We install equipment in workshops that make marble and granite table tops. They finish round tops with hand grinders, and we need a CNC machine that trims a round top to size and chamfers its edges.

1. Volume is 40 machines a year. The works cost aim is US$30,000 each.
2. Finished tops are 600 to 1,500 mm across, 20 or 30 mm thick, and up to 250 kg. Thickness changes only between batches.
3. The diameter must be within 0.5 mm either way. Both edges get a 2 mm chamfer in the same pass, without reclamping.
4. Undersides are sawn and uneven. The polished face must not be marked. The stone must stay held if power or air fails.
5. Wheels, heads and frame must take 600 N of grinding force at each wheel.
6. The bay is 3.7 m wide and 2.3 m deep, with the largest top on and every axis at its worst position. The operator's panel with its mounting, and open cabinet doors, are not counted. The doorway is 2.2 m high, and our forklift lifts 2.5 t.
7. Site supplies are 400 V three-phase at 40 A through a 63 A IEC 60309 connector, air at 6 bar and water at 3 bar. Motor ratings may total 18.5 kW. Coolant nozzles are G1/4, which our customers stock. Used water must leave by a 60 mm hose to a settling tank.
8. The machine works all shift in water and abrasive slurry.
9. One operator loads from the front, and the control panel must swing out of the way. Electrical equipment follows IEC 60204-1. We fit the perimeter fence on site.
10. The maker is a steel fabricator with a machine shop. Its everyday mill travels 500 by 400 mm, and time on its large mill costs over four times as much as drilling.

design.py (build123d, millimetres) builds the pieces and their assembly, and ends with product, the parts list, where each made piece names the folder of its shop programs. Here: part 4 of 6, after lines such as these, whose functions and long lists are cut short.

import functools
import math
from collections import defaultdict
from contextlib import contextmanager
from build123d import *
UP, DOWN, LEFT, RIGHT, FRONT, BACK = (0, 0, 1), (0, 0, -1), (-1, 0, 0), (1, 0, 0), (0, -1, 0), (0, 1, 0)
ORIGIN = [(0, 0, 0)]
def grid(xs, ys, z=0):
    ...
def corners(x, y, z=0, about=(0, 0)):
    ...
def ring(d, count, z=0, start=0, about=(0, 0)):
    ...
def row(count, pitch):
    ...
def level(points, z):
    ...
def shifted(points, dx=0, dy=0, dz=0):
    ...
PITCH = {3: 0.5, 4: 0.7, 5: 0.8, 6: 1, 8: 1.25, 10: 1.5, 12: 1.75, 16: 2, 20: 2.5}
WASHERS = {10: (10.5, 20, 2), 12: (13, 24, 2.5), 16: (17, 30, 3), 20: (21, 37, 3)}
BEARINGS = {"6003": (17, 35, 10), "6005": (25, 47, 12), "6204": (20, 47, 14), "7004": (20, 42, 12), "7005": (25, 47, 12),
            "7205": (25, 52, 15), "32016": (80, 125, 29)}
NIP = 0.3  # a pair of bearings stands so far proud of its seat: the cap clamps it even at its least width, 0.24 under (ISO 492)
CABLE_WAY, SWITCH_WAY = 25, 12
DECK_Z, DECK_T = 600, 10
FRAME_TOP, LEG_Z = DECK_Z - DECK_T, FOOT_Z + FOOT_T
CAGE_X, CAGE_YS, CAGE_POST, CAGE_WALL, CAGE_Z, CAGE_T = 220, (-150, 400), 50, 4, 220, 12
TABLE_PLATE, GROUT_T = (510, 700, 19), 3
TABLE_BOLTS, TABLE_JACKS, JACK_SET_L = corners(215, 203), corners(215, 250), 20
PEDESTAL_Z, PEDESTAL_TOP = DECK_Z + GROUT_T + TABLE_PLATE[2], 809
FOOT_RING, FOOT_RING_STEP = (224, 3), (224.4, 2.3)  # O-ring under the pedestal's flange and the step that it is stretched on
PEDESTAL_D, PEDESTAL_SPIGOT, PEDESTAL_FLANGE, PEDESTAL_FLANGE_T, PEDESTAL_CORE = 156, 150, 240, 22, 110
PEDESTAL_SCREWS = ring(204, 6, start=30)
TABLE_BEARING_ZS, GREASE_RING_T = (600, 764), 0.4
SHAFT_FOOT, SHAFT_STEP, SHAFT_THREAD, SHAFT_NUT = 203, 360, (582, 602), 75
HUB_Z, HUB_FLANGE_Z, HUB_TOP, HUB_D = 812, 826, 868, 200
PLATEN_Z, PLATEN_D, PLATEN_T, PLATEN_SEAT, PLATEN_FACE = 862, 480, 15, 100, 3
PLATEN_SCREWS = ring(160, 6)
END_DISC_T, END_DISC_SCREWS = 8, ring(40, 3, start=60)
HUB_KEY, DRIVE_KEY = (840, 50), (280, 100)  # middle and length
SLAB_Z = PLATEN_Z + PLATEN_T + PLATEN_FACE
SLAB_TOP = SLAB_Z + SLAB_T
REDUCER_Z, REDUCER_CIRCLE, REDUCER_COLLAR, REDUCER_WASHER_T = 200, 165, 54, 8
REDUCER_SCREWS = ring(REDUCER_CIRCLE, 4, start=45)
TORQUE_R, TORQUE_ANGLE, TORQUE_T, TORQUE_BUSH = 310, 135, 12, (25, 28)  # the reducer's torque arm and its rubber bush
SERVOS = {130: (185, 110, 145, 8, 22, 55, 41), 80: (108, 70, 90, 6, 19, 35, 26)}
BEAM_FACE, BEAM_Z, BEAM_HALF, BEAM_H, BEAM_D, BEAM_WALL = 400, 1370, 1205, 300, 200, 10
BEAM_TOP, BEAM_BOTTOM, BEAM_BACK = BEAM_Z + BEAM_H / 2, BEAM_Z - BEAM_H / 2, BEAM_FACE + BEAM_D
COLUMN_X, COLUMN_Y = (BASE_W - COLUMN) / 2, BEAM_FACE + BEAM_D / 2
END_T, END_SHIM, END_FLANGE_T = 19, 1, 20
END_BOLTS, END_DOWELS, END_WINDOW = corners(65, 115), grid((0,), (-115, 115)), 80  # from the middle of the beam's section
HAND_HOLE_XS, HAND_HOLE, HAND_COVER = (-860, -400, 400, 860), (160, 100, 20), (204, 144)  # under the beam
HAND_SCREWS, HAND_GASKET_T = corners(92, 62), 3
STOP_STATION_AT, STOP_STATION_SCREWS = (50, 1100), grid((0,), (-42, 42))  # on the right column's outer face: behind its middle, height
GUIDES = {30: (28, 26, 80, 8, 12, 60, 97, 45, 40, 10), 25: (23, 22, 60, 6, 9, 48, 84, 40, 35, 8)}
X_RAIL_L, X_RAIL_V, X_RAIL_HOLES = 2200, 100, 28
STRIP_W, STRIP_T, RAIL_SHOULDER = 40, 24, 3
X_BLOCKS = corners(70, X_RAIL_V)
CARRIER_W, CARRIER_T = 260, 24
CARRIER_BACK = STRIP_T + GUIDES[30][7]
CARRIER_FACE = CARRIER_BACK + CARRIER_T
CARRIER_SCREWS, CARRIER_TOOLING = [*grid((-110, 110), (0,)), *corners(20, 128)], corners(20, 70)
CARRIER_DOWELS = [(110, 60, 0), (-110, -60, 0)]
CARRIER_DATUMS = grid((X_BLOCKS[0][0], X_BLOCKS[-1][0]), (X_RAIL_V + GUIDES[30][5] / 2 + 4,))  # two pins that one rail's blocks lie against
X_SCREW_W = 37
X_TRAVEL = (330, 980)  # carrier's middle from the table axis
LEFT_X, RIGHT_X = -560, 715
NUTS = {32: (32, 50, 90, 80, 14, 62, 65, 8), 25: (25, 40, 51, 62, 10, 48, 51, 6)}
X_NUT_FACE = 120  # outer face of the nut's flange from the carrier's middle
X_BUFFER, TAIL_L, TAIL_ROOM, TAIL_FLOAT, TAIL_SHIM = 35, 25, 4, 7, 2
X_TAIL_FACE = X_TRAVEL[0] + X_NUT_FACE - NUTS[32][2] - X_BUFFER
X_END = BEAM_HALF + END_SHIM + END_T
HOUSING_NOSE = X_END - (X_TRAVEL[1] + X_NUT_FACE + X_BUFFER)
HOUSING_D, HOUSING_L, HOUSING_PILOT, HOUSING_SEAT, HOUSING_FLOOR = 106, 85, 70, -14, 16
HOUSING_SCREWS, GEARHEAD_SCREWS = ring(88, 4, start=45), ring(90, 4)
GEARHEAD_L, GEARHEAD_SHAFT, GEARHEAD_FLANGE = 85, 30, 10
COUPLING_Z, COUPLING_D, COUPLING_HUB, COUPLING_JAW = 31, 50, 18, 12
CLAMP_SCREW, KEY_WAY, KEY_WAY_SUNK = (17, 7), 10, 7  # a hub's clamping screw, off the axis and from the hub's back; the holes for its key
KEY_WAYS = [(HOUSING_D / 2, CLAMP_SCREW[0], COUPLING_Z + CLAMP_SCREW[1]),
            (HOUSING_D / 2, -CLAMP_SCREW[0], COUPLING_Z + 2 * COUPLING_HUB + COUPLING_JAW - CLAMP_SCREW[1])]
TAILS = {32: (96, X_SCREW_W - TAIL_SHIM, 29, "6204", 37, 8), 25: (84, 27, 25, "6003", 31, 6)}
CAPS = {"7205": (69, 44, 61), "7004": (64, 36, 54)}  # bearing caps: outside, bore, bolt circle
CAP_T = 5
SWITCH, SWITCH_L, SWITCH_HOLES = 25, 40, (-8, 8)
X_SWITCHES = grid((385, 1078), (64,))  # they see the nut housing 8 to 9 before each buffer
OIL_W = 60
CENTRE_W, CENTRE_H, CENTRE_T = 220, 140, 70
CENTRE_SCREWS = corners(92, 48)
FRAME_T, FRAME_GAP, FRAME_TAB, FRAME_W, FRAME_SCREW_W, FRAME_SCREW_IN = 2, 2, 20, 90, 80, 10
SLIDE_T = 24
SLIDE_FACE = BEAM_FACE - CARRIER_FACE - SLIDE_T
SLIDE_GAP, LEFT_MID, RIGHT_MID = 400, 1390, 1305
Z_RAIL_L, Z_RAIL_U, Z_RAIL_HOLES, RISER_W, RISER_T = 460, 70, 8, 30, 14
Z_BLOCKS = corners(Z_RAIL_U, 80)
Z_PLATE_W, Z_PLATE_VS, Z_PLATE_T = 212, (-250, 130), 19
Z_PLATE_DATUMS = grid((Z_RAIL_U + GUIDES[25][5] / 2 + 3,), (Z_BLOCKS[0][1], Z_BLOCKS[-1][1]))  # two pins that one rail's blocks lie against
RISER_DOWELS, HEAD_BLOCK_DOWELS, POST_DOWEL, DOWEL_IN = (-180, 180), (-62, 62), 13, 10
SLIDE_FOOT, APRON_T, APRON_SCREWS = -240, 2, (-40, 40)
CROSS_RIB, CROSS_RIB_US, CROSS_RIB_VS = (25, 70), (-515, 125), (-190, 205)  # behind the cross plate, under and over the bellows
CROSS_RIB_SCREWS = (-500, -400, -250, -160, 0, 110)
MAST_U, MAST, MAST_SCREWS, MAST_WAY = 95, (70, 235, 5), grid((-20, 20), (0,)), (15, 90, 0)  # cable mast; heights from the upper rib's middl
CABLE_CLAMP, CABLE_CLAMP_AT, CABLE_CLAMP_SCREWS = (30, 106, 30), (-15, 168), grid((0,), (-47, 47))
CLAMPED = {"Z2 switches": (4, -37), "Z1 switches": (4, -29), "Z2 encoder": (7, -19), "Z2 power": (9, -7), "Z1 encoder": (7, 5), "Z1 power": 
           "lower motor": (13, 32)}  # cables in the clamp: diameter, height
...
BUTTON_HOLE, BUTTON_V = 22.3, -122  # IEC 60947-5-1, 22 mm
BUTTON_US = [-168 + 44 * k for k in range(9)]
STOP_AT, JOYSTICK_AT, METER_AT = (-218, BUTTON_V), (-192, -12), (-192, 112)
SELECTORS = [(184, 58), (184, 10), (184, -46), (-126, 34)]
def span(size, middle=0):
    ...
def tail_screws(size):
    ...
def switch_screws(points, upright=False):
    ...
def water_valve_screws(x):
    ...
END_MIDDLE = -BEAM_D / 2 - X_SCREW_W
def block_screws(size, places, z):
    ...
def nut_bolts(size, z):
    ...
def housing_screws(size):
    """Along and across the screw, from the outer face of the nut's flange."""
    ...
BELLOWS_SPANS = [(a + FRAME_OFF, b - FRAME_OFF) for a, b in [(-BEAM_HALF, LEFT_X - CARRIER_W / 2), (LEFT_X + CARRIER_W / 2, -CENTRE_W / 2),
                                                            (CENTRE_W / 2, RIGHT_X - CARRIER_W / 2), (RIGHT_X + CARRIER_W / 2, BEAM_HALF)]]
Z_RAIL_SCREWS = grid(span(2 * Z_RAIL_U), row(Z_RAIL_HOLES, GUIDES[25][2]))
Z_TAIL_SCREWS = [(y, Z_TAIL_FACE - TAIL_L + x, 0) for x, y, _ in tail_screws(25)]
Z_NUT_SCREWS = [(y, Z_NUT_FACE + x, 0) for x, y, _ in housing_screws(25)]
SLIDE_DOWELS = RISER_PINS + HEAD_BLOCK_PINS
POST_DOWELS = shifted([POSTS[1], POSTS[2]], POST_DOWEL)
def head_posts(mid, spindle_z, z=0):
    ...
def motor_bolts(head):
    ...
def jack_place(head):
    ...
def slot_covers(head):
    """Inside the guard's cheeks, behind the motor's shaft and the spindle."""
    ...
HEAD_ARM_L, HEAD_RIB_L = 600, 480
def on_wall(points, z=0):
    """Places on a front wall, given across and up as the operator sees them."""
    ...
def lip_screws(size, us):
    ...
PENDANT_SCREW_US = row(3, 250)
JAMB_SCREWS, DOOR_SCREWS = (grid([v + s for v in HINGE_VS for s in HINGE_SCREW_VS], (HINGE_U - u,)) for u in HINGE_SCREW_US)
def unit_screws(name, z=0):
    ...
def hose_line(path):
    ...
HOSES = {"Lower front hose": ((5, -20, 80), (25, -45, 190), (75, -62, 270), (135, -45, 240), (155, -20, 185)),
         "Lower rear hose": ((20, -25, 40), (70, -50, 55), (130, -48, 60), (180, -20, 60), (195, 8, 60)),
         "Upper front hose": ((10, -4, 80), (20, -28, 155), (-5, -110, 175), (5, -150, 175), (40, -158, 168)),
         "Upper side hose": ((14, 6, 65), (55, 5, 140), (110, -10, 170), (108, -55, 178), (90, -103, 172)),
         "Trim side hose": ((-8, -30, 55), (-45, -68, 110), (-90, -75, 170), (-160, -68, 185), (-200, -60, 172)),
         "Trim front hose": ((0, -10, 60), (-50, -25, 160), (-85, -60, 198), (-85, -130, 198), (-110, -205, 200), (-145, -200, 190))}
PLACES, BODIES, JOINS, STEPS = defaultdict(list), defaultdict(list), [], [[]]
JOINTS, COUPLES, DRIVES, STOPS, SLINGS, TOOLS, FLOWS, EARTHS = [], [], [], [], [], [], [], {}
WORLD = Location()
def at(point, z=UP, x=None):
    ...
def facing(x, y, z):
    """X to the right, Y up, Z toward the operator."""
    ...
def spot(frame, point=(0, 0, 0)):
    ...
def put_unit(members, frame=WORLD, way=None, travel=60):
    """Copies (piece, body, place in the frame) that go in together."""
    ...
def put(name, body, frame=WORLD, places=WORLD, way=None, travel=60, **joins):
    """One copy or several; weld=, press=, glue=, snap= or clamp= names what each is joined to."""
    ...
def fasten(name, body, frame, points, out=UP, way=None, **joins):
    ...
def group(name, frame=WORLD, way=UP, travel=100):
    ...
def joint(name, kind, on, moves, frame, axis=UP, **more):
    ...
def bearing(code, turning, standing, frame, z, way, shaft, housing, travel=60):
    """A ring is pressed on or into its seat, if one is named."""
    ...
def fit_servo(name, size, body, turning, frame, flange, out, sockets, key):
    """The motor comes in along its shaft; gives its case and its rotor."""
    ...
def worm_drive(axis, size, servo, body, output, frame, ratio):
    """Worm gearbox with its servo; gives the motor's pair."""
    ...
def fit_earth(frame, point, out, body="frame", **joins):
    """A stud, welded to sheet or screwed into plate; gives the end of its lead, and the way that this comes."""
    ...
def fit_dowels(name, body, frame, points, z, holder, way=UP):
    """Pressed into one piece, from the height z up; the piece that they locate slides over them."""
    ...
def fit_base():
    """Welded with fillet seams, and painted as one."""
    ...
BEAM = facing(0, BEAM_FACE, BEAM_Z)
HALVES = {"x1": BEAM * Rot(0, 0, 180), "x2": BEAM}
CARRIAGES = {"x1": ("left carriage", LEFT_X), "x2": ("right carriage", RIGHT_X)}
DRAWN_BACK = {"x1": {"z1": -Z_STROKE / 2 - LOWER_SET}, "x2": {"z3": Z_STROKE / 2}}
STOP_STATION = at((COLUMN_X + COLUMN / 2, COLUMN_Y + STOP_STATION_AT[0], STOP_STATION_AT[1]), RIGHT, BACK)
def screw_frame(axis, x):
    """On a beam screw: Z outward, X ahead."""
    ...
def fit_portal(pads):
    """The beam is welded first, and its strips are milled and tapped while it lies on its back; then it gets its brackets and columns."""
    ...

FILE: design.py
def fit_table(deck):
    """The table plate is set square to the slides and under the hold-down on its four jack screws, then bedded in grout and bolted."""
    with group("levelling plate"):
        plate_ = put("Table plate", "frame", WORLD, Pos(0, 0, DECK_Z + GROUT_T))
        fasten("Set screw M12x20", "frame", WORLD, level(TABLE_JACKS, DECK_Z + JACK_SET_L))
    put("Grout", "frame", WORLD, Pos(0, 0, DECK_Z), "poured", glue=[deck, plate_])
    fasten("Washer M16", "frame", WORLD, level(TABLE_BOLTS, PEDESTAL_Z))
    fasten("Hex bolt M16x55", "frame", WORLD, level(TABLE_BOLTS, PEDESTAL_Z + WASHERS[16][2]))
    for side in (-1, 1):
        nuts = [p for p in level(TABLE_BOLTS, FRAME_TOP) if p[0] * side > 0]
        fasten("Nut M16", "frame", WORLD, nuts, DOWN, [(0, 0, -170), (side * 120, 0, 0), (0, 0, -400)])
    keyed, (low, high) = Rot(0, 0, -90), TABLE_BEARING_ZS
    with group("pedestal", WORLD, UP, 430):
        shaft = put("Table shaft", "table", keyed)
        _, cup = bearing("32016", "table", "frame", WORLD, high, DOWN, shaft, None, 600)  # its cone is warmed, and meets only its own seat
        pedestal = put("Pedestal", "frame", WORLD, WORLD, DOWN, 620, press=cup)
        put("Shaft seal", "frame", WORLD, Pos(0, 0, PEDESTAL_TOP - 12), UP, 80, press=pedestal)
        bearing("32016", "table", "frame", WORLD, low, DOWN, None, pedestal, 430)
        put("Grease ring", "table", WORLD, Pos(0, 0, low), DOWN, 400)
        put("Locknut KM15", "table", WORLD, at((0, 0, low - GREASE_RING_T), DOWN), DOWN, 400)
        put("O-ring", "frame", WORLD, Pos(0, 0, PEDESTAL_Z + FOOT_RING_STEP[1] / 2), DOWN, 430, press=pedestal)
        put("Key 12x8x100", "table", keyed, Pos(0, 0, DRIVE_KEY[0]), RIGHT, 20, press=shaft)
        put("Key 20x12x50", "table", keyed, Pos(0, 0, HUB_KEY[0]), RIGHT, 20, press=shaft)
    fasten("Cap screw M12x40", "frame", WORLD, level(PEDESTAL_SCREWS, PEDESTAL_Z + PEDESTAL_FLANGE_T))
    # The reducer hangs on the shaft and finds its own line; only a torque arm with a rubber bush ties it to the base
    under, torque = REDUCER_Z - TORQUE_T, Rot(0, 0, TORQUE_ANGLE)
    with group("table drive", WORLD, DOWN, 360):  # the base stands on trestles
        motor = worm_drive("table", 110, "Table servo", "frame", "table", Pos(0, 0, REDUCER_Z) * keyed, 80)
        with group("torque arm", WORLD, DOWN):
            arm = put("Torque arm", "frame", torque, Pos(0, 0, under))
            put("Torque bush", "frame", torque, Pos(TORQUE_R, 0, under + TORQUE_T / 2), UP, press=arm)
        fasten("Washer M10", "frame", WORLD, level(REDUCER_SCREWS, under), DOWN)
        fasten("Cap screw M10x30", "frame", WORLD, level(REDUCER_SCREWS, under - WASHERS[10][2]), DOWN)
    washer, eye = SHAFT_FOOT - 1 - REDUCER_WASHER_T, CAGE_Z - CAGE_T - TORQUE_BUSH[1]
    put("Reducer washer", "table", WORLD, Pos(0, 0, washer), DOWN)
    fasten("Cap screw M12x30", "table", WORLD, [(0, 0, washer)], DOWN)
    fasten("Washer M10", "frame", torque, [(TORQUE_R, 0, eye)], DOWN)
    fasten("Hex bolt M10x45", "frame", torque, [(TORQUE_R, 0, eye - WASHERS[10][2])], DOWN)
    put("Table hub", "table", keyed, WORLD, UP, 80)
    put("End disc", "table", keyed, Pos(0, 0, HUB_TOP), UP)
    fasten("Flat screw M8x25", "table", keyed, level(END_DISC_SCREWS, HUB_TOP + END_DISC_T))
    platen = put("Platen", "table", keyed, Pos(0, 0, PLATEN_Z), UP)
    fasten("Flat screw M12x35", "table", keyed, level(PLATEN_SCREWS, PLATEN_Z + PLATEN_T))
    joint("table", "hinge", "frame", "table", Pos(0, 0, high))
    # 7.2 N m through 80:1 at 60%; the peak is the torque limit set in the drive, and the worm holds the table at rest
    DRIVES.append({"joint": "table", "by": motor, "rated": 345, "peak": 600, "speed": 60, "brake": False})
    TOOLS.append({"on": platen, "at": [0, 0, SLAB_Z], "payload_kg": 250})
    return platen


def fit_beam_axes(flanges):
    put("X rail", "frame", BEAM, [Pos(0, v, STRIP_T) for v in span(2 * X_RAIL_V)], UP)
    _, high, pitch, _, sunk, *_ = GUIDES[30]
    fasten("Cap screw M8x30", "frame", BEAM, grid(row(X_RAIL_HOLES, pitch), span(2 * X_RAIL_V), STRIP_T + high - sunk))
    for axis, half in HALVES.items():
        body, x = CARRIAGES[axis]
        screw, rotor, middle = f"{axis} screw", f"{axis} rotor", abs(x)
        end, nut_at, tail = (screw_frame(axis, u) for u in (X_END, middle + X_NUT_FACE, X_TAIL_FACE - TAIL_L))
        for u in span(2 * X_BLOCKS[-1][0], middle):
            put("X block", body, half, [Pos(u, v, STRIP_T) for v in span(2 * X_RAIL_V)], [(BEAM_HALF - 52 - u, 0, 0), (0, 0, 80)])
        put("Limit switch", "frame", half, [Pos(p) for p in X_SWITCHES], UP)
        fasten("Cap screw M4x30", "frame", half, level(switch_screws(X_SWITCHES), SWITCH))
        housing = put("Drive housing", "frame", end, WORLD, UP, 100)
        fasten("Cap screw M6x80", "frame", end, level(HOUSING_SCREWS, HOUSING_L - 20))
        outer = put("X buffer", "frame", end, Pos(0, 0, -HOUSING_NOSE - X_BUFFER), [(0, 0, -5), (80, 0, 0)], glue=housing)
        put("Tail shim", "frame", half, Pos(X_TAIL_FACE - TAIL_L, 0, 0), UP)
        with group(f"{axis} screw set", end, [(0, 0, -185), (100, 0, 0)]):
            shaft, nut = put_unit([("X screw", screw, end), ("X nut", body, nut_at)])
            put("X nut housing", body, nut_at, Pos(0, 0, -NUTS[32][4]), DOWN, 600)
            fasten("Cap screw M8x30", body, nut_at, nut_bolts(32, 0))
            with group(f"{axis} tail", tail, DOWN, 80):
                block_ = put("X tail block", "frame", tail)
                inner = put("X buffer", "frame", tail, Pos(0, 0, TAIL_L), UP, glue=block_)
            bearing("6204", screw, "frame", tail, 5, DOWN, shaft, None)
        fasten("Cap screw M8x60", "frame", half, shifted(tail_screws(32), X_TAIL_FACE - TAIL_L, 0, X_SCREW_W + TAILS[32][2] - 15.5))
        for z in (HOUSING_SEAT, HOUSING_SEAT + BEARINGS["7205"][2]):
            bearing("7205", screw, "frame", end, z, UP, shaft, None, 110)
        put("X bearing cap", "frame", end, Pos(0, 0, HOUSING_FLOOR), UP, 80)
        fasten("Cap screw M4x12", "frame", end, ring(CAPS["7205"][2], 4, HOUSING_FLOOR + CAP_T))
        put("Locknut KM5", screw, end, Pos(0, 0, HOUSING_FLOOR), UP, 80)
        jaw = COUPLING_Z + COUPLING_HUB
        hubs = [put("Coupling hub", screw, end, Pos(0, 0, COUPLING_Z), UP)]
        put("Coupling spider", screw, end, Pos(0, 0, jaw), UP)
        hubs.append(put("Coupling hub", screw, end, at((0, 0, jaw + COUPLING_JAW + COUPLING_HUB), DOWN, RIGHT), UP))
        head = end * Pos(0, 0, HOUSING_L)
        _, output, sun = put_unit([("Gearhead", "frame", WORLD), ("Gearhead output", screw, WORLD), ("Gearhead sun", rotor, WORLD)], head, UP)
        JOINS.extend([[hubs[0], shaft, "clamp"], [hubs[1], output, "clamp"]])
        fasten("Cap screw M6x20", "frame", head, level(GEARHEAD_SCREWS, GEARHEAD_FLANGE))
        fasten("Blanking plug", "frame", end, shifted(KEY_WAYS, -KEY_WAY_SUNK), RIGHT, press=housing)
        motor = fit_servo("X servo", 80, "frame", rotor, head, (0, 0, GEARHEAD_L), UP, LEFT, RIGHT)
        carrier = half * Pos(middle, 0, CARRIER_BACK)
        with group(f"{axis} carrier", carrier):
            plate_ = put("Carrier", body, carrier)
            fit_dowels("Dowel 8x30", body, carrier, CARRIER_DATUMS, -8, plate_, DOWN)
            fit_dowels("Dowel 10x30", body, carrier, CARRIER_DOWELS, CARRIER_T - 15, plate_)
        fasten("Cap screw M8x25", body, carrier, block_screws(30, X_BLOCKS, CARRIER_T - 8.5))
        fasten("Cap screw M8x30", body, carrier, shifted(housing_screws(32), X_NUT_FACE, 0, CARRIER_T - 8.5))
        # With the carrier run out to the end plate, the nut centres the plate's seat; the plate is then tightened, reamed and dowelled
        fit_dowels("Dowel 8x40", "frame", screw_frame(axis, BEAM_HALF), shifted(END_DOWELS, END_MIDDLE), -END_FLANGE_T, flanges[axis])
        ends = [math.copysign(u, x) - x for u in X_TRAVEL]
        joint(axis, "slide", "frame", body, Pos(spot(nut_at)), RIGHT, range=sorted(ends), after=DRAWN_BACK[axis])
        joint(screw, "hinge", "frame", screw, Pos(spot(end)), RIGHT)
        joint(f"{axis} motor", "hinge", "frame", rotor, Pos(spot(head, (0, 0, GEARHEAD_L))), RIGHT)
        STOPS.extend({"joint": axis, "at": u, "between": [nut, buffer]} for u, buffer in zip(ends, (inner, outer)))
        COUPLES.extend([{"follows": screw, "drive": axis, "ratio": -360 / 10, "between": [shaft, nut], "unit": True},
                        {"follows": f"{axis} motor", "drive": screw, "ratio": 5, "between": [sun, output], "unit": True}])
        # 2.4 N m through 5:1 on a lead of 10; the peak is the torque limit set in the drive
        DRIVES.append({"joint": axis, "by": motor, "rated": 6400, "peak": 9000, "speed": 100, "brake": False})


def fit_hold_down():
    back = BEAM * Pos(0, 0, CENTRE_T)
    with group("hold-down bracket", WORLD, FRONT):
        plate_ = put("Bracket back", "frame", back)
        shelf = put("Bracket shelf", "frame", WORLD, Pos(0, 0, SHELF_Z - SHELF_T), FRONT, weld=plate_)
        for x, way in ((SHELF_W / 2 + WEB_T, RIGHT), (-SHELF_W / 2, LEFT)):
            put("Bracket web", "frame", WORLD, at((x, BRACKET_FACE, SHELF_Z), LEFT, FRONT), way, weld=[plate_, shelf])
    fasten("Cap screw M16x45", "frame", back, level(CENTRE_SCREWS, BACK_T))
    cylinder, piston = put_unit([("Cylinder", "frame", Pos(0, 0, SHELF_Z)), ("Piston rod", "clamp", Pos(0, 0, YOKE_TOP))], WORLD, UP, 400)
    fasten("Cap screw M10x35", "frame", WORLD, level(CYLINDER_SCREWS, SHELF_Z - SHELF_T), DOWN)
    put("Linear bush", "frame", WORLD, Pos(*GUIDE_AT, SHELF_Z), UP)
    fasten("Cap screw M6x20", "frame", WORLD, level(GUIDE_SCREWS, SHELF_Z + 10))
    put("Yoke", "clamp", WORLD, Pos(0, 0, YOKE_TOP - YOKE_T), DOWN, 45)
    put("Guide rod", "clamp", WORLD, Pos(*GUIDE_AT, YOKE_TOP), UP, GUIDE_L)
    fasten("Cap screw M10x40", "clamp", WORLD, [(*GUIDE_AT, YOKE_TOP - YOKE_T)], DOWN)
    swivel = Pos(0, 0, SWIVEL_Z)
    with group("swivel", WORLD, [(0, 0, -21.5), (0, -400, 0)]):
        stud = put("Swivel stud", "clamp", swivel)
        put("V-ring", "clamp", swivel, Pos(0, 0, SWIVEL_H), DOWN, press=stud)
        upper, _ = put_unit([("Thrust shaft washer", "clamp", WORLD), ("Thrust housing washer", "pad", WORLD)], swivel * Pos(0, 0, SWIVEL_THRUST), DOWN)
        housing = put("Swivel housing", "pad", swivel, WORLD, DOWN)
        JOINS.append([upper, stud, "press"])
        bearing("6005", "clamp", "pad", swivel, SWIVEL_RADIAL, DOWN, stud, housing)
        put("Shaft washer", "clamp", swivel, Pos(0, 0, SWIVEL_RADIAL - 4), DOWN)
        fasten("Cap screw M6x14", "clamp", swivel, [(0, 0, SWIVEL_RADIAL - 4)], DOWN)
        pad = put("Pressure pad", "pad", swivel, Pos(0, 0, -PAD_DISC), DOWN)
        fasten("Cap screw M8x20", "pad", swivel, level(SWIVEL_SCREWS, SWIVEL_FLANGE))
        put("Pad face", "pad", WORLD, Pos(0, 0, SLAB_TOP), DOWN, glue=pad)
    put("Air valve", "frame", AIR_VALVE, WORLD, UP)
    fasten("Cap screw M4x30", "frame", AIR_VALVE, grid(span(AIR_VALVE_SCREWS[1][0] - AIR_VALVE_SCREWS[0][0]), (0,), 22))
    joint("hold-down", "slide", "frame", "clamp", Pos(0, 0, SHELF_Z), range=list(CLAMP_RANGE))
    joint("pad", "hinge", "clamp", "pad", swivel * Pos(0, 0, SWIVEL_THRUST))
    STOPS.extend({"joint": "hold-down", "at": z, "between": [piston, cylinder]} for z in CLAMP_RANGE)
    DRIVES.append({"joint": "hold-down", "by": [cylinder, piston], "rated": 4400, "peak": 4700, "speed": 50, "brake": False})  # at 6 bar


AIR_VALVE = at((SHELF_W / 2 + WEB_T, BRACKET_FACE - (AIR_VALVE_SCREWS[0][0] + AIR_VALVE_SCREWS[1][0]) / 2, SHELF_Z + AIR_VALVE_SCREWS[0][1]), RIGHT, BACK)


def fit_bellows():
    owners = [("frame", "left carriage"), ("left carriage", "frame"), ("frame", "right carriage"), ("right carriage", "frame")]
    names = ("Left outer bellows", "Left inner bellows", "Right inner bellows", "Right outer bellows")
    for name, (a, b), bodies in zip(names, BELLOWS_SPANS, owners):
        frames = [put("Bellows frame", body, BEAM, at((x, 0, 0), (way, 0, 0), (0, way, 0)), UP, 100) for x, way, body in zip((a, b), (-1, 1), bodies)]
        SLINGS.append([put(name, "frame", BEAM, Pos(a, 0, 0), UP, 100, glue=frames), *bodies])
    for side in (1, -1):
        top = BEAM * at((0, side * (BEAM_H / 2 + FRAME_T), 0), (0, side, 0), (-side, 0, 0))
        for name, body, x, wide in (("Carrier lid", "left carriage", LEFT_X, CARRIER_W), ("Centre lid", "frame", 0, CENTRE_W),
                                    ("Carrier lid", "right carriage", RIGHT_X, CARRIER_W)):
            lid = put(name, body, top, Pos(-side * x, 0, 0), UP)
            if side > 0 and body != "frame":
                fasten(f"Cable bush {SWITCH_WAY}", body, top, [(-x, OIL_W, FRAME_T)], press=lid)
            fasten("Button screw M5x12", body, top, grid(span(wide - 2 * FRAME_SCREW_IN, -side * x), (FRAME_SCREW_W,), FRAME_T))
        fasten("Button screw M5x12", "frame", top, grid(span(2 * (BEAM_HALF + FRAME_SCREW_IN)), (FRAME_SCREW_W,)))


def slide_top(x, mid):
    return Pos(x, SLIDE_FACE - Z_SCREW_W, mid + HEAD_BLOCK_TOP)


def fit_slide(axis, carriage, base, body, x, mid, set_at=0, switch_side=0, **more):
    """A vertical slide; without switches it is set by hand."""
    face, top, screw = facing(x, SLIDE_FACE, mid), slide_top(x, mid), f"{axis} screw"
    moving, kind = face * Pos(0, set_at, 0), "Z" if switch_side else "Lead"
    nut_at, tail = (top * Pos(0, 0, v - HEAD_BLOCK_TOP) * Rot(0, 0, -90) for v in (Z_NUT_FACE + set_at, Z_TAIL_FACE - TAIL_L))
    _, high, _, _, sunk, *_ = GUIDES[25]
    fit_dowels("Dowel 6x20", carriage, face, SLIDE_DOWELS, -DOWEL_IN, base)
    for name, w in (("Riser", 0), ("Z rail", RISER_T)):
        put(name, carriage, face, [Pos(u, 0, w) * Rot(0, 0, 90) for u in span(2 * Z_RAIL_U)], UP)
    fasten("Cap screw M6x40", carriage, face, level(Z_RAIL_SCREWS, RISER_T + high - sunk))
    for v in span(2 * Z_BLOCKS[-1][1])[::-1]:
        put("Z block", body, moving, [Pos(u, v, RISER_T) * Rot(0, 0, 90) for u in span(2 * Z_RAIL_U)], FRONT, Z_RAIL_L / 2 + v + 70)
    foot = face * at((0, SLIDE_FOOT, 0), FRONT, RIGHT)
    put("Apron", carriage, foot, WORLD, UP)
    fasten("Button screw M5x12", carriage, foot, grid(APRON_SCREWS, (-SLIDE_T / 2,), APRON_T))
    with group(f"{axis} screw set", face, UP):
        shaft, nut = put_unit([(f"{kind} screw", screw, top), (f"{kind} nut", body, nut_at)])
        put("Z nut housing", body, nut_at, Pos(0, 0, -NUTS[25][4]), DOWN, 200)
        fasten("Cap screw M6x20", body, nut_at, nut_bolts(25, 0))
        with group(f"{axis} tail", tail, DOWN):
            block_ = put("Z tail block", carriage, tail)
            lower = put("Z buffer", carriage, tail, Pos(0, 0, TAIL_L), UP, glue=block_)
        bearing("6003", screw, carriage, tail, 5, DOWN, shaft, None)
        with group(f"{axis} head block", top, UP, 260):
            block_ = put("Head block" if switch_side else "Hand head block", carriage, top)
            upper = put("Z buffer", carriage, top, Pos(0, 0, -HEAD_BLOCK[1] - Z_BUFFER), DOWN, glue=block_)
        for count in (2, 1):
            bearing("7004", screw, carriage, top, NIP - count * BEARINGS["7004"][2], UP, shaft, None, 230)
        put("Z bearing cap", carriage, top, Pos(0, 0, NIP), UP, 200)
        fasten("Cap screw M4x12", carriage, top, ring(CAPS["7004"][2], 4, NIP + CAP_T, 45))
        put("Locknut KM4", screw, top, Pos(0, 0, NIP), UP, 200)
    fasten("Cap screw M8x90", carriage, face, level(HEAD_BLOCK_SCREWS, HEAD_BLOCK[2]))
    fasten("Cap screw M6x50", carriage, face, level(Z_TAIL_SCREWS, Z_SCREW_W + TAILS[25][2] - 13))
    ends, locked = [v - set_at for v in span(Z_STROKE)], {}
    if switch_side:
        switches = grid((switch_side * Z_SWITCH_U,), Z_SWITCH_VS)
        for name, w in (("Switch spacer", 0), ("Limit switch", Z_SWITCH_W)):
            put(name, carriage, face, [Pos(p) * Rot(0, 0, 90) for p in level(switches, w)], UP)
        fasten("Cap screw M4x45", carriage, face, level(switch_screws(switches, True), Z_SWITCH_W + SWITCH))
        put("Key 6x6x50", screw, top, Pos(0, 0, Z_KEY[0]), RIGHT, 20, press=shaft)
        with group(f"{axis} drive", top, UP, 120):
            motor = worm_drive(axis, 50, "Z servo", carriage, screw, top, 5)
        fasten("Cap screw M6x20", carriage, top, level(GEARBOX_SCREWS, 10))
        # Torque limits set in the drive, to suit the nut, the key and the bearings; the motor alone would give 21 kN
        DRIVES.append({"joint": axis, "by": motor, "rated": 6000, "peak": 8000, "speed": 33, "brake": True})
    else:
        put("Dust cap", screw, top, WORLD, UP, 200, glue=shaft)
        put("Key 5x5x16", screw, top, Pos(0, 0, STEM_L - HANDWHEEL_HUB / 2), RIGHT, 20, press=shaft)
        put("Handwheel", screw, top, Pos(0, 0, STEM_L - HANDWHEEL_HUB), UP)
        put("Shaft washer", screw, top, Pos(0, 0, STEM_L), UP)
        fasten("Cap screw M6x14", screw, top, [(0, 0, STEM_L + 4)])
        lock, seat = f"{axis} lock", top * at((0, -NUTS[25][0] / 2 - LOCK_L, LOCK_Z), FRONT)
        knob = put("Thumb screw", lock, seat, WORLD, UP)  # it bears on the plain neck above the thread, against creep under shaking
        joint(lock, "screw", carriage, lock, seat, range=[0, 360 * LOCK_L / PITCH[8]], pitch=PITCH[8], comes_out=True)
        STOPS.append({"joint": lock, "at": 0, "between": [knob, shaft]})
        more.update(holds_by=[nut, shaft], after={lock: LOCK_OPEN})  # Tr25 x 5 has a lead angle of 4 degrees and locks itself
        locked = {"holds_by": [knob, shaft]}
    plate_ = moving * Pos(0, 0, Z_PLATE_BACK)
    with group(f"{axis} plate", plate_):
        holder = put("Z plate", body, plate_)
        fit_dowels("Dowel 6x20", body, plate_, Z_PLATE_DATUMS, -6, holder, DOWN)
        fit_dowels("Dowel 6x20", body, plate_, POST_DOWELS, Z_PLATE_T - DOWEL_IN, holder)
    fasten("Cap screw M6x20", body, plate_, block_screws(25, Z_BLOCKS, Z_PLATE_T - 6.5) + level(Z_NUT_SCREWS, Z_PLATE_T - 6.5))
    joint(axis, "slide", carriage, body, nut_at, range=ends, **more)
    joint(screw, "hinge", carriage, screw, top, **locked)
    STOPS.extend({"joint": axis, "at": v, "between": [nut, buffer]} for v, buffer in zip(ends, (lower, upper)))
    COUPLES.append({"follows": screw, "drive": axis, "ratio": -360 / 5, "between": [shaft, nut], "unit": True})


def fit_manifold(body, frame):
    put("Manifold", body, frame, WORLD, UP)
    fasten("Cap screw M5x40", body, frame, level(MANIFOLD_SCREWS, MANIFOLD[2]))
    put("Hose tail", body, frame, at((-MANIFOLD[0] / 2, MANIFOLD_PORTS[0][1], MANIFOLD[2] / 2 - 2), LEFT), [(-12, 0, 0), (0, 0, 300)])


def fit_hoses(body, frame, hoses, travel):
    for name, port in hoses.items():
        put(name, body, frame, Pos(level(MANIFOLD_PORTS, MANIFOLD[2])[port]), UP, travel)
        line, inlet = hose_line(HOSES[name]), (13 - MANIFOLD[0] / 2, MANIFOLD_PORTS[0][1], MANIFOLD[2] / 2 - 2)
        FLOWS.append({"of": "water", "bar": 3, "in": spot(frame, inlet), "out": spot(PLACES[name][-1], line @ 1), "bore": 5})

def fit_edge_head(head, x, mid, cheeks, hoses):
    spindle_z, shoulder, way, length, saddles, guard, manifold = HEADS[head]
    body, spindle, rotor, title = f"{head} head", f"{head} spindle", f"{head} rotor", head.capitalize()
    frame, belt_x = facing(x, MOTOR_H + HEAD_T, spindle_z), x + shoulder + way * BELT_OFF
    posts, axis = head_posts(mid, spindle_z, -POST_L), at((belt_x + BELT_OFF, 0, spindle_z), RIGHT, UP)
    seats = [at((x + u - SADDLE_T / 2, 0, spindle_z), RIGHT, UP) for u in saddles]
    studs, jack = motor_bolts(head), frame * Pos(jack_place(head))
    with group(f"{head} bracket set", frame):
        with group(f"{head} bracket"):  # welded; then its posts are faced, and it lies on them while the saddles' seats are milled
            plate_ = put(f"{title} head plate", body, frame)
            legs = put("Head post", body, frame, [Pos(p) for p in posts], DOWN, weld=plate_)
            if head == "lower":
                arm = put("Head arm", body, frame, at((LOWER_PLATE[2] - 10 - HEAD_ARM_L, 0, -RIB[1] / 2), RIGHT, BACK), DOWN, 100, weld=plate_)
                put("Head rib", body, frame, at((0, RIB[0] / 2, -RIB[1] / 2), BACK, RIGHT), DOWN, 100, weld=[plate_, arm, *legs])
                put("Cowl", body, frame, at((sum(LOWER_PLATE[:2]) / 2, LOWER_PLATE[-1], 0), FRONT, LEFT), DOWN, 100, weld=plate_)
        for k, v in enumerate(span(2 * MOTOR_FEET, BELT_CENTRES)):
            with group(f"{head} stud bar {k + 1}", frame, DOWN):
                put("Stud bar", body, frame, Pos(jack_place(head)[0], v, -STUD_BAR[2]))
                fasten("Hex bolt M10x55", body, frame, [p for p in level(studs, -STUD_BAR[2]) if p[1] == v], DOWN)
        if head == "upper":
            fasten("Head buffer", body, frame, grid(HEAD_BUFFER_US, (UPPER_EDGE,), HEAD_T / 2), FRONT)
            put("Limit switch", body, frame, at(HEAD_SWITCH, DOWN, BACK), DOWN)
            fasten("Cap screw M4x35", body, frame, level(switch_screws([HEAD_SWITCH], True), -SWITCH), DOWN)
    fasten("Cap screw M12x100", body, frame, level(posts, 0))
    fit_manifold(body, frame * Pos(*manifold, HEAD_T))
    with group(f"{head} jack", jack):
        put("Jack lug", body, jack)
        with group(f"{head} jack screw", jack, FRONT):
            fasten("Hex bolt M10x60", body, jack, [(0, JACK_TIP - JACK_V - JACK_L, JACK_LUG[2] / 2)], FRONT)
            fasten("Nut M10", body, jack, [(0, -JACK_LUG[1] / 2, JACK_LUG[2] / 2)], FRONT, [(0, 50, 0)])
    fasten("Cap screw M8x30", body, jack, level(JACK_SCREWS, JACK_LUG[2]))
    for place in slot_covers(head):
        put("Slot cover", body, frame * place, WORLD, UP)
        fasten("Button screw M5x12", body, frame * place, level(SLOT_COVER_SCREWS, GUARD_T))
    fit_dowels("Dowel 6x20", body, frame, grid(saddles, (0,)), HEAD_T - SADDLE_SEAT[2] - DOWEL_IN, plate_)
    put("Saddle", body, WORLD, seats, FRONT)
    # A matched pair at the nose has its preload ground in, and is clamped solid; the rear bearing floats in the tube
    with group(f"{head} cartridge", WORLD, FRONT, 120):
        shaft, nose = put(f"{title} spindle shaft", spindle, axis), axis * Pos(0, 0, length - NOSE_IN)
        for count in (2, 1):
            bearing("7005", spindle, body, nose, -count * BEARINGS["7005"][2], UP, shaft, None, 110)
        tube = put(f"{title} spindle tube", body, axis, WORLD, DOWN, length + 80)
        bearing("6005", spindle, body, axis, 0, DOWN, shaft, None, 90)
        with group(f"{head} nose cap", nose):
            cap = put("Nose cap", body, nose)
            put("Nose seal", body, nose, Pos(0, 0, NOSE_T - NOSE_SEAL[2]), UP, press=cap)
        fasten("Flat screw M3x16", body, nose, level(NOSE_SCREWS, NOSE_T))
        put("Seal sleeve", spindle, nose, WORLD, UP, 90)
        put("Key 8x7x32", spindle, axis, Pos(0, 0, SPINDLE_KEY[0]), RIGHT, 20, press=shaft)
        small = put("Spindle pulley", spindle, axis, WORLD, DOWN, 80)
        fasten("Locknut KM4", spindle, axis, [(0, 0, -PULLEY_HUB)], DOWN)
        put("Slinger", spindle, axis, Pos(0, 0, length), UP, 80)
        wheel = put("Edge wheel", spindle, axis, Pos(0, 0, length + SLINGER_L), UP)
        fasten("Washer M20", spindle, axis, [(0, 0, length + SLINGER_L + WHEEL_WEB)])
        fasten("Wheel nut", spindle, axis, [(0, 0, length + SLINGER_L + WHEEL_WEB + WASHERS[20][2])])  # the wheel's drag tightens it
    for seat in seats:
        put("Saddle cap", body, seat, WORLD, BACK, clamp=tube)
        fasten("Cap screw M10x150", body, seat, grid(span(2 * SADDLE_SCREW), (CAP_EAR,), SADDLE_T / 2), BACK)
    shaft_at = at((x + shoulder, 0, spindle_z + BELT_CENTRES), (way, 0, 0), (0, 0, way))
    with group(f"{head} motor set", WORLD, FRONT, 250):
        motor = put_unit([(f"{title} motor", body, WORLD), (f"{title} motor shaft", rotor, WORLD)], shaft_at)
        big = put("Motor pulley", rotor, shaft_at, WORLD, UP, 80)
        put("Pulley washer", rotor, shaft_at, Pos(0, 0, MOTOR_SHAFT_L + 0.5), UP)
        fasten("Cap screw M10x25", rotor, shaft_at, [(0, 0, MOTOR_SHAFT_L + 4.5)])
    fit_feet("Nut M10", 15, body, frame, studs, BACK, (50, 104))
    belt = put("Belt", body, WORLD, at((belt_x, 0, spindle_z), RIGHT, BACK), "wound")
    with group(f"{head} guard", frame, UP, 220):
        band = put("Guard band", body, frame, at((guard + GUARD_W, 0, HEAD_T), UP, BACK))
        for name, u, side in zip(cheeks, (guard, guard + GUARD_W - GUARD_T), (LEFT, RIGHT)):
            put(name, body, frame, at((u, 0, HEAD_T + MOTOR_H), RIGHT, BACK), side, weld=band)
    fasten("Button screw M5x12", body, frame, shifted(GUARD_SCREWS, guard, 0, HEAD_T + GUARD_T))
    fit_hoses(body, frame * Pos(*manifold, HEAD_T), hoses, 300)
    joint(spindle, "hinge", body, spindle, axis)
    joint(f"{head} motor", "hinge", body, rotor, Pos(spot(shaft_at)), RIGHT)
    COUPLES.append({"follows": f"{head} motor", "drive": spindle, "between": [big, small], "belt": belt})
    DRIVES.append({"joint": spindle, "by": motor, "rated": 9, "peak": 20, "speed": 24000, "brake": False})
    TOOLS.append({"on": wheel, "at": spot(axis, (0, 0, length + SLINGER_L + WHEEL_L)), "payload_kg": 3})


def fit_feet(name, lift, body, frame, points, across, reaches):
    """A motor's bolts or nuts come in from the side, under its frame."""
    middle = sum(map(Vector, points), Vector()) / len(points)
    for side, reach in zip((-1, 1), reaches):
        pair, out = [p for p in points if (Vector(p) - middle).dot(Vector(across)) * side > 0], tuple(Vector(across) * side * reach)
        fasten("Washer M10", body, frame, level(pair, HEAD_T + MOTOR_FOOT_T), UP, [(0, 0, lift), out, (0, 0, 250)])
        fasten(name, body, frame, level(pair, HEAD_T + MOTOR_FOOT_T + WASHERS[10][2]), UP, [(0, 0, lift), out, (0, 0, 250)])


def fit_trim_head():
    body, frame, nose = "trim head", facing(RIGHT_X, TRIM_H + HEAD_T, TRIM_Z), Pos(RIGHT_X + TRIM_U, 0, TRIM_Z)
    posts = head_posts(RIGHT_MID, TRIM_Z, -TRIM_POST_L)
    with group("trim bracket", frame):
        plate_ = put("Trim head plate", body, frame)
        put("Trim post", body, frame, [Pos(p) for p in posts], DOWN, weld=plate_)
    fasten("Cap screw M12x70", body, frame, level(posts, 0))
    put("Shield", body, frame, Pos(0, 0, HEAD_T), UP)
    fasten("Button screw M5x12", body, frame, level(SHIELD_SCREWS, HEAD_T + SHIELD_T))
    fit_manifold(body, frame * Pos(*TRIM_MANIFOLD, HEAD_T))
    motor = put_unit([("Trim motor", body, WORLD), ("Trim motor shaft", "trim spindle", WORLD)], nose, FRONT, 300)
    fit_feet("Hex bolt M10x30", 31, body, frame, shifted(TRIM_FEET, TRIM_U), RIGHT, (130, 130))
    wheel = put("Trim wheel", "trim spindle", nose, Pos(0, 0, -TOOL_DROP), DOWN, 30)
    fit_hoses(body, frame * Pos(*TRIM_MANIFOLD, HEAD_T), {"Trim side hose": 0, "Trim front hose": 1}, 12)
    joint("trim spindle", "hinge", body, "trim spindle", nose)
    DRIVES.append({"joint": "trim spindle", "by": motor, "rated": 8.8, "peak": 13, "speed": 36000, "brake": False})
    TOOLS.append({"on": wheel, "at": spot(nose, (0, 0, -TOOL_DROP - TOOL_L / 2)), "payload_kg": 3})


MAST_AT = BEAM * Pos(LEFT_X + MAST_U, CROSS_RIB_VS[1], CARRIER_FACE - CROSS_RIB[1] - MAST[2])
CLAMP_AT = MAST_AT * at((*CABLE_CLAMP_AT, 0), DOWN, LEFT)


def fit_carriages():
    left, right = (BEAM * Pos(x, 0, CARRIER_FACE) for x in (LEFT_X, RIGHT_X))
    with group("cross plate", left):
        cross = put("Cross plate", "left carriage", left)
        put("Cross rib", "left carriage", left, [Pos(0, v, 0) for v in CROSS_RIB_VS], DOWN)
        fasten("Flat screw M10x45", "left carriage", left, grid(CROSS_RIB_SCREWS, CROSS_RIB_VS, SLIDE_T))
        mast = put("Cable mast", "left carriage", MAST_AT, WORLD, DOWN)
        fasten("Cap screw M6x14", "left carriage", MAST_AT, MAST_SCREWS, DOWN)
        fasten(f"Cable bush {CABLE_WAY}", "left carriage", MAST_AT, [MAST_WAY], DOWN, press=mast)
        put("Cable clamp", "left carriage", CLAMP_AT, WORLD, UP)
        fasten("Cap screw M5x35", "left carriage", CLAMP_AT, level(CABLE_CLAMP_SCREWS, CABLE_CLAMP[2]))
    base = put("Slide base", "right carriage", right, WORLD, UP)
    for body, frame in (("left carriage", left), ("right carriage", right)):
        fasten("Flat screw M12x45", body, frame, level(CARRIER_SCREWS, SLIDE_T))
    # One edge wheel stands over the other: each slide has its whole stroke with the other drawn back, and a switch and two buffers stand between the heads
    fit_slide("z2", "left carriage", cross, "upper head", LEFT_X, LEFT_MID, 0, -1, after={"z1": -Z_STROKE / 2 - LOWER_SET})
    fit_slide("z1", "left carriage", cross, "lower head", LEFT_X - SLIDE_GAP, LEFT_MID, LOWER_SET, 1, after={"z2": Z_STROKE / 2})
    fit_slide("z3", "right carriage", base, "trim head", RIGHT_X, RIGHT_MID)
    fit_edge_head("lower", LEFT_X - SLIDE_GAP, LEFT_MID + LOWER_SET, ("Motor cheek", "Spindle cheek"), {"Lower rear hose": 1, "Lower front hose": 0})
    fit_edge_head("upper", LEFT_X, LEFT_MID, ("Plain cheek", "Slotted cheek"), {"Upper side hose": 1, "Upper front hose": 0})
    fit_trim_head()


CABINET_AT = at((CABINET_X, CABINET_Y, CABINET_Z + CABINET[1] / 2), BACK, UP)
PANEL_AT = at((CABINET_X, CABINET_Y + SHEET + PANEL_OFF, CABINET_Z + CABINET[1] / 2 + PANEL_V), BACK, LEFT)
PENDANT_AT = at((SWIVEL_AT[0], SWIVEL_AT[1] - PENDANT[2] / 2, PENDANT_TOP - PENDANT[1] / 2), BACK, UP)
FASCIA_AT = facing(*spot(PENDANT_AT))
WATER_VALVES = [at((x, BEAM_BACK, BEAM_Z), BACK, LEFT) for x in WATER_VALVE_XS]
REGULATOR, OILER = at((-COLUMN_X, BEAM_BACK, REGULATOR_Z), BACK, LEFT), at((COLUMN_X, BEAM_BACK, OILER_Z), BACK, LEFT)


def side_of(frame, size, right):
    """A side wall of a case: X up, Y to the back, Z to the left."""
    return frame * at((0, size[0] / 2 if right else SHEET - size[0] / 2, 0), FRONT, RIGHT)


def fit_case(names, body, frame, size):
    shell = put(names[0], body, frame)
    return shell, [put(name, body, side_of(frame, size, right), WORLD, DOWN if right else UP, weld=shell) for name, right in zip(names[1:], (False, True))]


def fit_lip_nuts(shell, body, frame, size, us):
    for side in (-1, 1):
        nuts = [p for p in level(lip_screws(size, us), size[2] - SHEET) if p[0] * side > 0]
        fasten("Clinch nut M5", body, frame, nuts, DOWN, [(0, 0, -2), (-side * 40, 0, 0), (0, 0, 40)], press=shell)


def fit_controls(name, body, frame, points, wall, travel=50):
    put(name, body, frame, [Pos(p) for p in points], UP)
    put("Control nut", body, frame, [at(p, DOWN) for p in shifted(points, dz=-wall)], DOWN, travel)


def fit_door(body, turn, mullion):
    """A sealed door on two hinges, drawn shut against the mullion by two quarter-turn latches."""
    frame, after = CABINET_AT * Rot(0, 0, turn) * Pos(0, 0, CABINET[2] + DOOR_OFF), {}
    with group(body, frame, [(0, 15, 0), (0, 0, 80)]):
        door = put("Cabinet cover", body, frame)
        fasten("Clinch nut M5", body, frame, DOOR_SCREWS, DOWN, press=door)
        EARTHS[body] = fit_earth(frame, (DOOR_EARTH[0] * (1 if turn else -1), DOOR_EARTH[1], 0), DOWN, body, weld=door)
        stop = put("Door stop", body, frame, Pos(0, MULLION[0] / 2 - 3, -DOOR_OFF), DOWN, weld=door)
        put("Door seal", body, frame, WORLD, DOWN, glue=door)
        for k, point in enumerate(level(LATCHES, COVER_T)):
            latch, seat = f"{body} latch {k + 1}", frame * at(point, UP, FRONT)
            parts = put_unit([("Latch body", body, WORLD), ("Latch insert", latch, WORLD)], seat, UP)
            put("Control nut", body, seat, at((0, 0, -COVER_T), DOWN), DOWN, 50)
            cam = put("Latch cam", latch, seat, Pos(0, 0, -LATCH_GRIP - CAM_T), DOWN)
            fasten("Button screw M5x8", latch, seat, [(0, 0, -LATCH_GRIP - CAM_T)], DOWN)
            after[latch] = (seat, parts, cam)
    hinges = [frame * at((v, HINGE_U, HINGE_OFF - DOOR_OFF), LEFT, FRONT) for v in HINGE_VS]
    for hinge in hinges:
        leaves = put_unit([("Hinge fixed leaf", "frame", WORLD), ("Hinge moving leaf", body, WORLD)], hinge, BACK)
        for owner, u, y in zip(("frame", body), HINGE_SCREW_US, (6 - HINGE_OFF, 0)):
            fasten("Button screw M5x10", owner, hinge, [(u, y, v) for v in HINGE_SCREW_VS], BACK)
    joint(body, "hinge", "frame", body, hinges[0], range=[0, 180], holds_by="hand", after=dict.fromkeys(after, 90))
    STOPS.extend([{"joint": body, "at": 0, "between": [stop, mullion]}, {"joint": body, "at": 180, "between": leaves}])
    for latch, (seat, parts, cam) in after.items():
        joint(latch, "hinge", body, latch, seat, range=[0, 90], holds_by=[cam, mullion])
        STOPS.extend({"joint": latch, "at": angle, "between": parts} for angle in (0, 90))


def fit_cabinet():
    thick, (_, high, deep) = PANEL[2], CABINET
    for frame in WATER_VALVES:
        put("Water valve", "frame", frame, WORLD, UP)
        fasten("Button screw M5x12", "frame", frame, level(water_valve_screws(0), 4))
    for name, frame in (("Air regulator", REGULATOR), ("Oil pump", OILER)):
        put(name, "frame", frame, WORLD, UP)
        fasten("Cap screw M6x12", "frame", frame, grid(span(110), (0,), 4))
    with group("cabinet"):
        shell, walls = fit_case(("Cabinet shell", "Cabinet left side", "Cabinet right side"), "frame", CABINET_AT, CABINET)
        put("Panel spacer", "frame", PANEL_AT, [Pos(p) for p in level(PANEL_SCREWS, -PANEL_OFF)], UP, weld=shell)
        EARTHS["shell"] = fit_earth(CABINET_AT, (35 - high / 2, -330, SHEET), UP, weld=shell)
        fit_lip_nuts(shell, "frame", CABINET_AT, CABINET, (0,))
        for turn, wall in zip((180, 0), walls):
            put("Cabinet jamb", "frame", CABINET_AT * Rot(0, 0, turn), Pos(0, 0, deep - JAMB_T), UP, weld=[shell, wall])
        for u in ENTRY_US:
            entry = CABINET_AT * at((ENTRY_V, u, 0), DOWN, BACK)
            put("Cable entry", "frame", entry, WORLD, UP)
            fasten("Cap screw M4x16", "frame", entry, level(ENTRY_SCREWS, 10))
            fasten("Nut M4", "frame", entry, level(ENTRY_SCREWS, -SHEET), DOWN)
    bolts = [(x + 35, y, CABINET_Z + SHEET) for x in BRACKET_XS for y in BRACKET_BOLT_YS]
    fasten("Hex bolt M10x20", "frame", WORLD, bolts)
    fasten("Nut M10", "frame", WORLD, level(bolts, CABINET_Z - ANGLE_T), DOWN)
    with group("switchgear", PANEL_AT, UP, 320):
        panel = put("Mounting panel", "frame", PANEL_AT)
        EARTHS["panel"] = fit_earth(PANEL_AT, (330, DIN_V - 90, thick), UP, weld=panel)
        holes = shifted(BOARD_SCREWS, *BOARD_AT)
        put("Standoff", "frame", PANEL_AT, [Pos(p) for p in holes], DOWN, 20, press=panel)
        for name, places in UNIT_PLACES.items():
            put(name, "frame", PANEL_AT, [Pos(u, v, thick) for u, v in places], UP)
            fasten("Button screw M5x8", "frame", PANEL_AT, unit_screws(name, thick + 3))
        rail = put("DIN rail", "frame", PANEL_AT, Pos(DIN_U, DIN_V, thick), UP)
        fasten("Button screw M5x6", "frame", PANEL_AT, shifted(grid(DIN_SCREWS, (0,)), DIN_U, DIN_V, thick + 1))
        for name, us in MODULE_PLACES.items():
            put(name, "frame", PANEL_AT, [Pos(u, DIN_V, thick) for u in us], UP, snap=rail)
        put("Relay board", "frame", PANEL_AT, Pos(*BOARD_AT, BOARD_OFF), UP)
        fasten("Cap screw M3x6", "frame", PANEL_AT, level(holes, BOARD_OFF + BOARD[2]))
    fasten("Cap screw M8x16", "frame", PANEL_AT, level(PANEL_SCREWS, thick))
    left, right = (side_of(CABINET_AT, CABINET, right) for right in (False, True))
    past_jamb = [(0, 0, -JAMB_W - 1), (0, deep, 0)]
    fit_controls("Isolator", "frame", right * at((*ISOLATOR_AT, 0), DOWN, RIGHT), ORIGIN, SHEET, JAMB_W + 5)
    put("Fan", "frame", right, Pos(*FAN_AT, SHEET), [(0, 0, JAMB_W + 5), (0, deep, 0)])
    fasten("Button screw M4x10", "frame", right, corners(52.5, 52.5, 0, FAN_AT), DOWN)
    put("Mains inlet", "frame", left, Pos(*INLET_AT, SHEET), UP)
    fasten("Cap screw M4x12", "frame", left, corners(42, 42, SHEET + 6, INLET_AT))
    fasten("Nut M4", "frame", left, corners(42, 42, 0, INLET_AT), DOWN, past_jamb)
    put("Outlet filter", "frame", left, Pos(*OUTLET_AT, SHEET), UP)
    fasten("Cap screw M4x16", "frame", left, corners(OUTLET_SCREWS, OUTLET_SCREWS, SHEET + 8, OUTLET_AT))
    fasten("Nut M4", "frame", left, corners(OUTLET_SCREWS, OUTLET_SCREWS, 0, OUTLET_AT), DOWN, past_jamb)
    with group("mullion", CABINET_AT):
        mullion = put("Mullion", "frame", CABINET_AT, at((0, 0, deep), DOWN, BACK))
        put("Mullion tab", "frame", CABINET_AT, [Rot(0, 0, turn) * Pos((high - LIP) / 2, 0, deep) for turn in (0, 180)], UP, weld=mullion)
    fasten("Button screw M5x10", "frame", CABINET_AT, level(lip_screws(CABINET, (0,)), deep + COVER_T))
    fit_door("right door", 0, mullion)
    fit_door("left door", 180, mullion)
    put("Stop station", "frame", STOP_STATION, WORLD, UP)
    fasten("Button screw M5x12", "frame", STOP_STATION, level(STOP_STATION_SCREWS, 4))
    for x in HAND_HOLE_XS:  # shut when the beam's cables are drawn in
        hole, squeezed = at((x, COLUMN_Y, BEAM_BOTTOM), DOWN, RIGHT), HAND_GASKET_T - 0.5
        put("Hand hole gasket", "frame", hole, WORLD, UP)
        put("Hand hole cover", "frame", hole, Pos(0, 0, squeezed), UP)
        fasten("Button screw M5x12", "frame", hole, level(HAND_SCREWS, squeezed + COVER_T))


def fit_pendant():
    pins = [Pos(*PIVOT, PENDANT_TOP) * Rot(0, 0, ARM_ANGLE - ARM_SET), Pos(*SWIVEL_AT, PENDANT_TOP) * Rot(0, 0, 45)]
    sleeves = [Pos(*where, SLEEVE_Z) * Rot(0, 0, ARM_ANGLE + turn) for where, turn in ((PIVOT, 0), (SWIVEL_AT, 180))]

    def fit_pin(body, frame):
        pin = put("Pivot pin", body, frame, WORLD, UP)
        fasten("Flat screw M8x30", body, frame, level(FLANGE_SCREWS, PIN_FLANGE))
        return put("Stop pin", body, frame, Pos(STOP_R, 0, PIN_FLANGE - STOP_SUNK), UP, 30, press=pin)

    def fit_cap(body, frame, spring):
        """The spring presses both bush flanges. The arm's 6.7 kN give 40 N m of drag and the panel's 2.5 kN give 15: with the bushes' own
        friction, each holds some 70 N on the stop button."""
        washer = put("Drag washer", body, frame, Pos(0, 0, PIN_L - DRAG_SPRING - DRAG_WASHER), UP)
        put(spring, body, frame, Pos(0, 0, PIN_L - DRAG_SPRING), UP)
        put("Pin cap", body, frame, Pos(0, 0, PIN_L), UP)
        fasten("Flat screw M5x20", body, frame, level(PIN_CAP_SCREWS, PIN_L + PIN_CAP_T))
        return washer

    with group("arm post"):
        foot = put("Post foot", "frame", WORLD, Pos(*PIVOT, BEAM_TOP))
        post = put("Arm post", "frame", WORLD, Pos(*PIVOT, BEAM_TOP + FLANGE_T), UP, weld=foot)
        put("Pivot flange", "frame", pins[0], Pos(0, 0, -FLANGE_T), UP, weld=post)
    fasten("Cap screw M8x20", "frame", Pos(*PIVOT, BEAM_TOP), level(POST_SCREWS, FLANGE_T))
    dowels = [fit_pin("frame", pins[0])]
    with group("arm", WORLD, UP, 200):
        tube = put("Arm tube", "arm", sleeves[0], at((SLEEVE_FLAT, 0, ARM_Z - SLEEVE_Z), RIGHT, BACK))
        barrels = [put("Sleeve", "arm", frame, WORLD, LEFT, weld=tube) for frame in sleeves]
        bushes = []
        for frame, barrel in zip(sleeves, barrels):
            put("Pivot bush", "arm", frame, WORLD, DOWN, press=barrel)
            bushes.append(put("Pivot bush", "arm", frame, at((0, 0, SLEEVE_L), DOWN), UP, press=barrel))
    washers = [fit_cap("frame", pins[0], "Disc spring")]
    with group("pendant", WORLD, DOWN, 200):
        shell, _ = fit_case(("Pendant shell", "Pendant side", "Pendant side"), "pendant", PENDANT_AT, PENDANT)
        put("Pivot flange", "pendant", pins[1], Pos(0, 0, -SHEET - FLANGE_T), DOWN, weld=shell)
        fit_lip_nuts(shell, "pendant", PENDANT_AT, PENDANT, PENDANT_SCREW_US)
        fasten("Clinch nut M4", "pendant", PENDANT_AT, on_wall(FASCIA_SCREWS, SHEET), press=shell)
        dowels.append(fit_pin("pendant", pins[1]))
        thick = FASCIA[2]
        with group("fascia", FASCIA_AT):
            put("Fascia", "pendant", FASCIA_AT)
            screen = put_unit([("Touch panel", "pendant", WORLD), ("Touch glass", "pendant", Pos(0, 0, 5))], FASCIA_AT * Pos(*SCREEN_AT, thick), UP)
            JOINS.append([*screen, "glue"])
            fasten("Cap screw M3x6", "pendant", FASCIA_AT, SCREEN_SCREWS, DOWN)
            colours = ["Green button", "Red button", "White button", "White button", *["Grey button"] * 5]
            kinds = {"Stop button": [STOP_AT], "Joystick": [JOYSTICK_AT], "Load meter": [METER_AT], "Selector": SELECTORS,
                     **{name: [(u, BUTTON_V) for u, colour in zip(BUTTON_US, colours) if colour == name] for name in colours}}
            for name, points in kinds.items():
                fit_controls(name, "pendant", FASCIA_AT, level(points, thick), thick)
        fasten("Button screw M4x10", "pendant", FASCIA_AT, level(FASCIA_SCREWS, thick))
        put("Pendant cover", "pendant", PENDANT_AT, Pos(0, 0, PENDANT[2]), UP)
        fasten("Button screw M5x10", "pendant", PENDANT_AT, level(lip_screws(PENDANT, PENDANT_SCREW_US), PENDANT[2] + COVER_T))
    washers.append(fit_cap("pendant", pins[1], "Drag spring"))
    middles = (-ARM_SET, ARM_ANGLE + 180 - 45)
    for k, (name, on) in enumerate((("arm", "frame"), ("pendant", "arm"))):
        ends = [round(a, 1) for a in span(2 * SWING, middles[k])]
        joint(name, "hinge", on, name, sleeves[k] * Pos(0, 0, SLEEVE_L / 2), range=ends, holds_by=[washers[k], bushes[k]])
        STOPS.extend({"joint": name, "at": a, "between": [dowels[k], barrels[k]]} for a in ends)


def fit_machine():
    deck, pads = fit_base()
    flanges = fit_portal(pads)
    platen = fit_table(deck)
    fit_beam_axes(flanges)
    fit_hold_down()
    face = put("Platen face", "table", WORLD, Pos(0, 0, PLATEN_Z + PLATEN_T), [(0, 0, 5), (0, -500, 0)], glue=platen)
    fit_bellows()
    fit_carriages()
    fit_cabinet()
    fit_pendant()
    put("Slab", "table", WORLD, Pos(0, 0, SLAB_Z), FRONT, 700, rests=face)


def lead(d, *stops, finish="black rubber"):
    """Stops are points, or (point, heading); a body's name holds for the stops after it."""
    body, points = "frame", []
    for stop in stops:
        if isinstance(stop, str):
            body = stop
        else:
            points.append((body, *stop) if len(stop) == 2 else (body, stop, None))
    through = []
    for k, (body, point, heading) in enumerate(points):
        here, before, after = (Vector(points[min(max(i, 0), len(points) - 1)][1]) for i in (k, k - 1, k + 1))
        chords = [v.normalized() for v in (here - before, after - here) if v.length]
        way = Vector(heading) if heading else sum(chords, Vector())
        through.append([body, [round(v, 1) for v in point], [round(v, 3) for v in way.normalized()]])
    return {"d": d, "finish": finish, "through": through}


def terminal(name, k=0, top=False, dx=0, out=40):
    """On the top or bottom face of a unit in the cabinet."""
    (u, v), (_, high, _) = ((MODULE_PLACES[name][k], DIN_V), MODULES[name]) if name in MODULES else (UNIT_PLACES[name][k], UNITS[name])
    return tuple(spot(PANEL_AT, (u - dx, v + (high / 2 if top else -high / 2), PANEL[2] + min(out, 0.6 * (MODULES | UNITS)[name][2]))))


def board_plug(u, v):
    return tuple(spot(PANEL_AT, (BOARD_AT[0] + u, BOARD_AT[1] + v, BOARD_OFF + BOARD[2] + BOARD_PLUG)))


def way_out(start, side, column, upper):
    """From a terminal, down behind the switchgear and out through a grommet."""
    x, z = CABINET_X + ENTRY_US[side] + ENTRY_COLUMNS[column], ENTRY_Z + ENTRY_ROWS[upper]
    lane = CABINET_Y + 175 + 14 * column + 7 * upper
    leave = [(start, BACK), ((start[0], start[1] + 70, start[2] - 40), (0, 0.6, -0.8))] if start[1] < CABINET_Y + 44 else [(start, DOWN)]
    clear = [((start[0], lane, start[2] - 110), DOWN)] if start[2] > 1650 else []
    way = math.copysign(1, x - start[0])
    duct = [((u, lane - 10, z + 45), (way, 0, 0)) for u in (start[0] + 70 * way, x - 70 * way)] if abs(x - start[0]) > 200 else []
    return [*leave, *clear, *duct, ((x, CABINET_Y + 110, z), FRONT), ((x, CABINET_Y - 12, z), FRONT)]


def over_beam(start, side, column, upper):
    stops = way_out(start, side, column, upper)
    (x, _, z), y = stops[-1][0], CABINET_Y - (50 if upper else 75)
    return [*stops, ((x, y, z + 50), UP), ((x, y, BEAM_TOP + 10), UP)]


BIGHT_X, BIGHT_Y, RISE_X = -15, COLUMN_Y + 11, -225


def bight(d, radius, start, column, upper):
    """Over the beam, with a bight on its top that the left carriage draws out at the far end of its travel."""
    stops, z = over_beam(start, 0, column, upper)[:-1], BEAM_TOP + d / 2 + 0.5
    x = stops[-1][0][0]
    return [*stops, ((x + 30, BEAM_BACK + 8, BEAM_TOP + 8), (2, -1.5, 2)), ((BIGHT_X, BIGHT_Y + radius, z), RIGHT),
            ((BIGHT_X + radius, BIGHT_Y, z), FRONT), ((BIGHT_X, BIGHT_Y - radius, z), LEFT), ((RISE_X + 60, BIGHT_Y - radius, z + 2), LEFT),
            ((RISE_X, BIGHT_Y - radius, z + 55), (-0.3, 0, 1)), "left carriage"]


def to_left_carriage(name, radius, start, column, upper):
    """The mast's clamp takes the cable's pull, and keeps it ahead of the pendant's post and under its arm."""
    (d, v), (long, _, deep) = CLAMPED[name], CABLE_CLAMP
    return [*bight(d, radius, start, column, upper), *[(tuple(spot(CLAMP_AT, (u, v, deep / 2))), LEFT) for u in span(long + 10)]]


def into_beam(start, side, column, upper):
    stops = way_out(start, side, column, upper)
    x, z = stops[-1][0][0], ENTRY_Z + (5 if upper else -5)
    return [*stops, ((x, BEAM_BACK + 5, z), FRONT), ((x, BEAM_BACK - 20, z), FRONT)]


def drive(k, encoder):
    return terminal("Servo drive", k, dx=15 if encoder else -15, out=100 if encoder else 70)


def socket_back(frame, encoder):
    """How far a servo's socket lies behind its flange."""
    return SERVOS[frame][0] - 18 if encoder else 0.45 * SERVOS[frame][0]
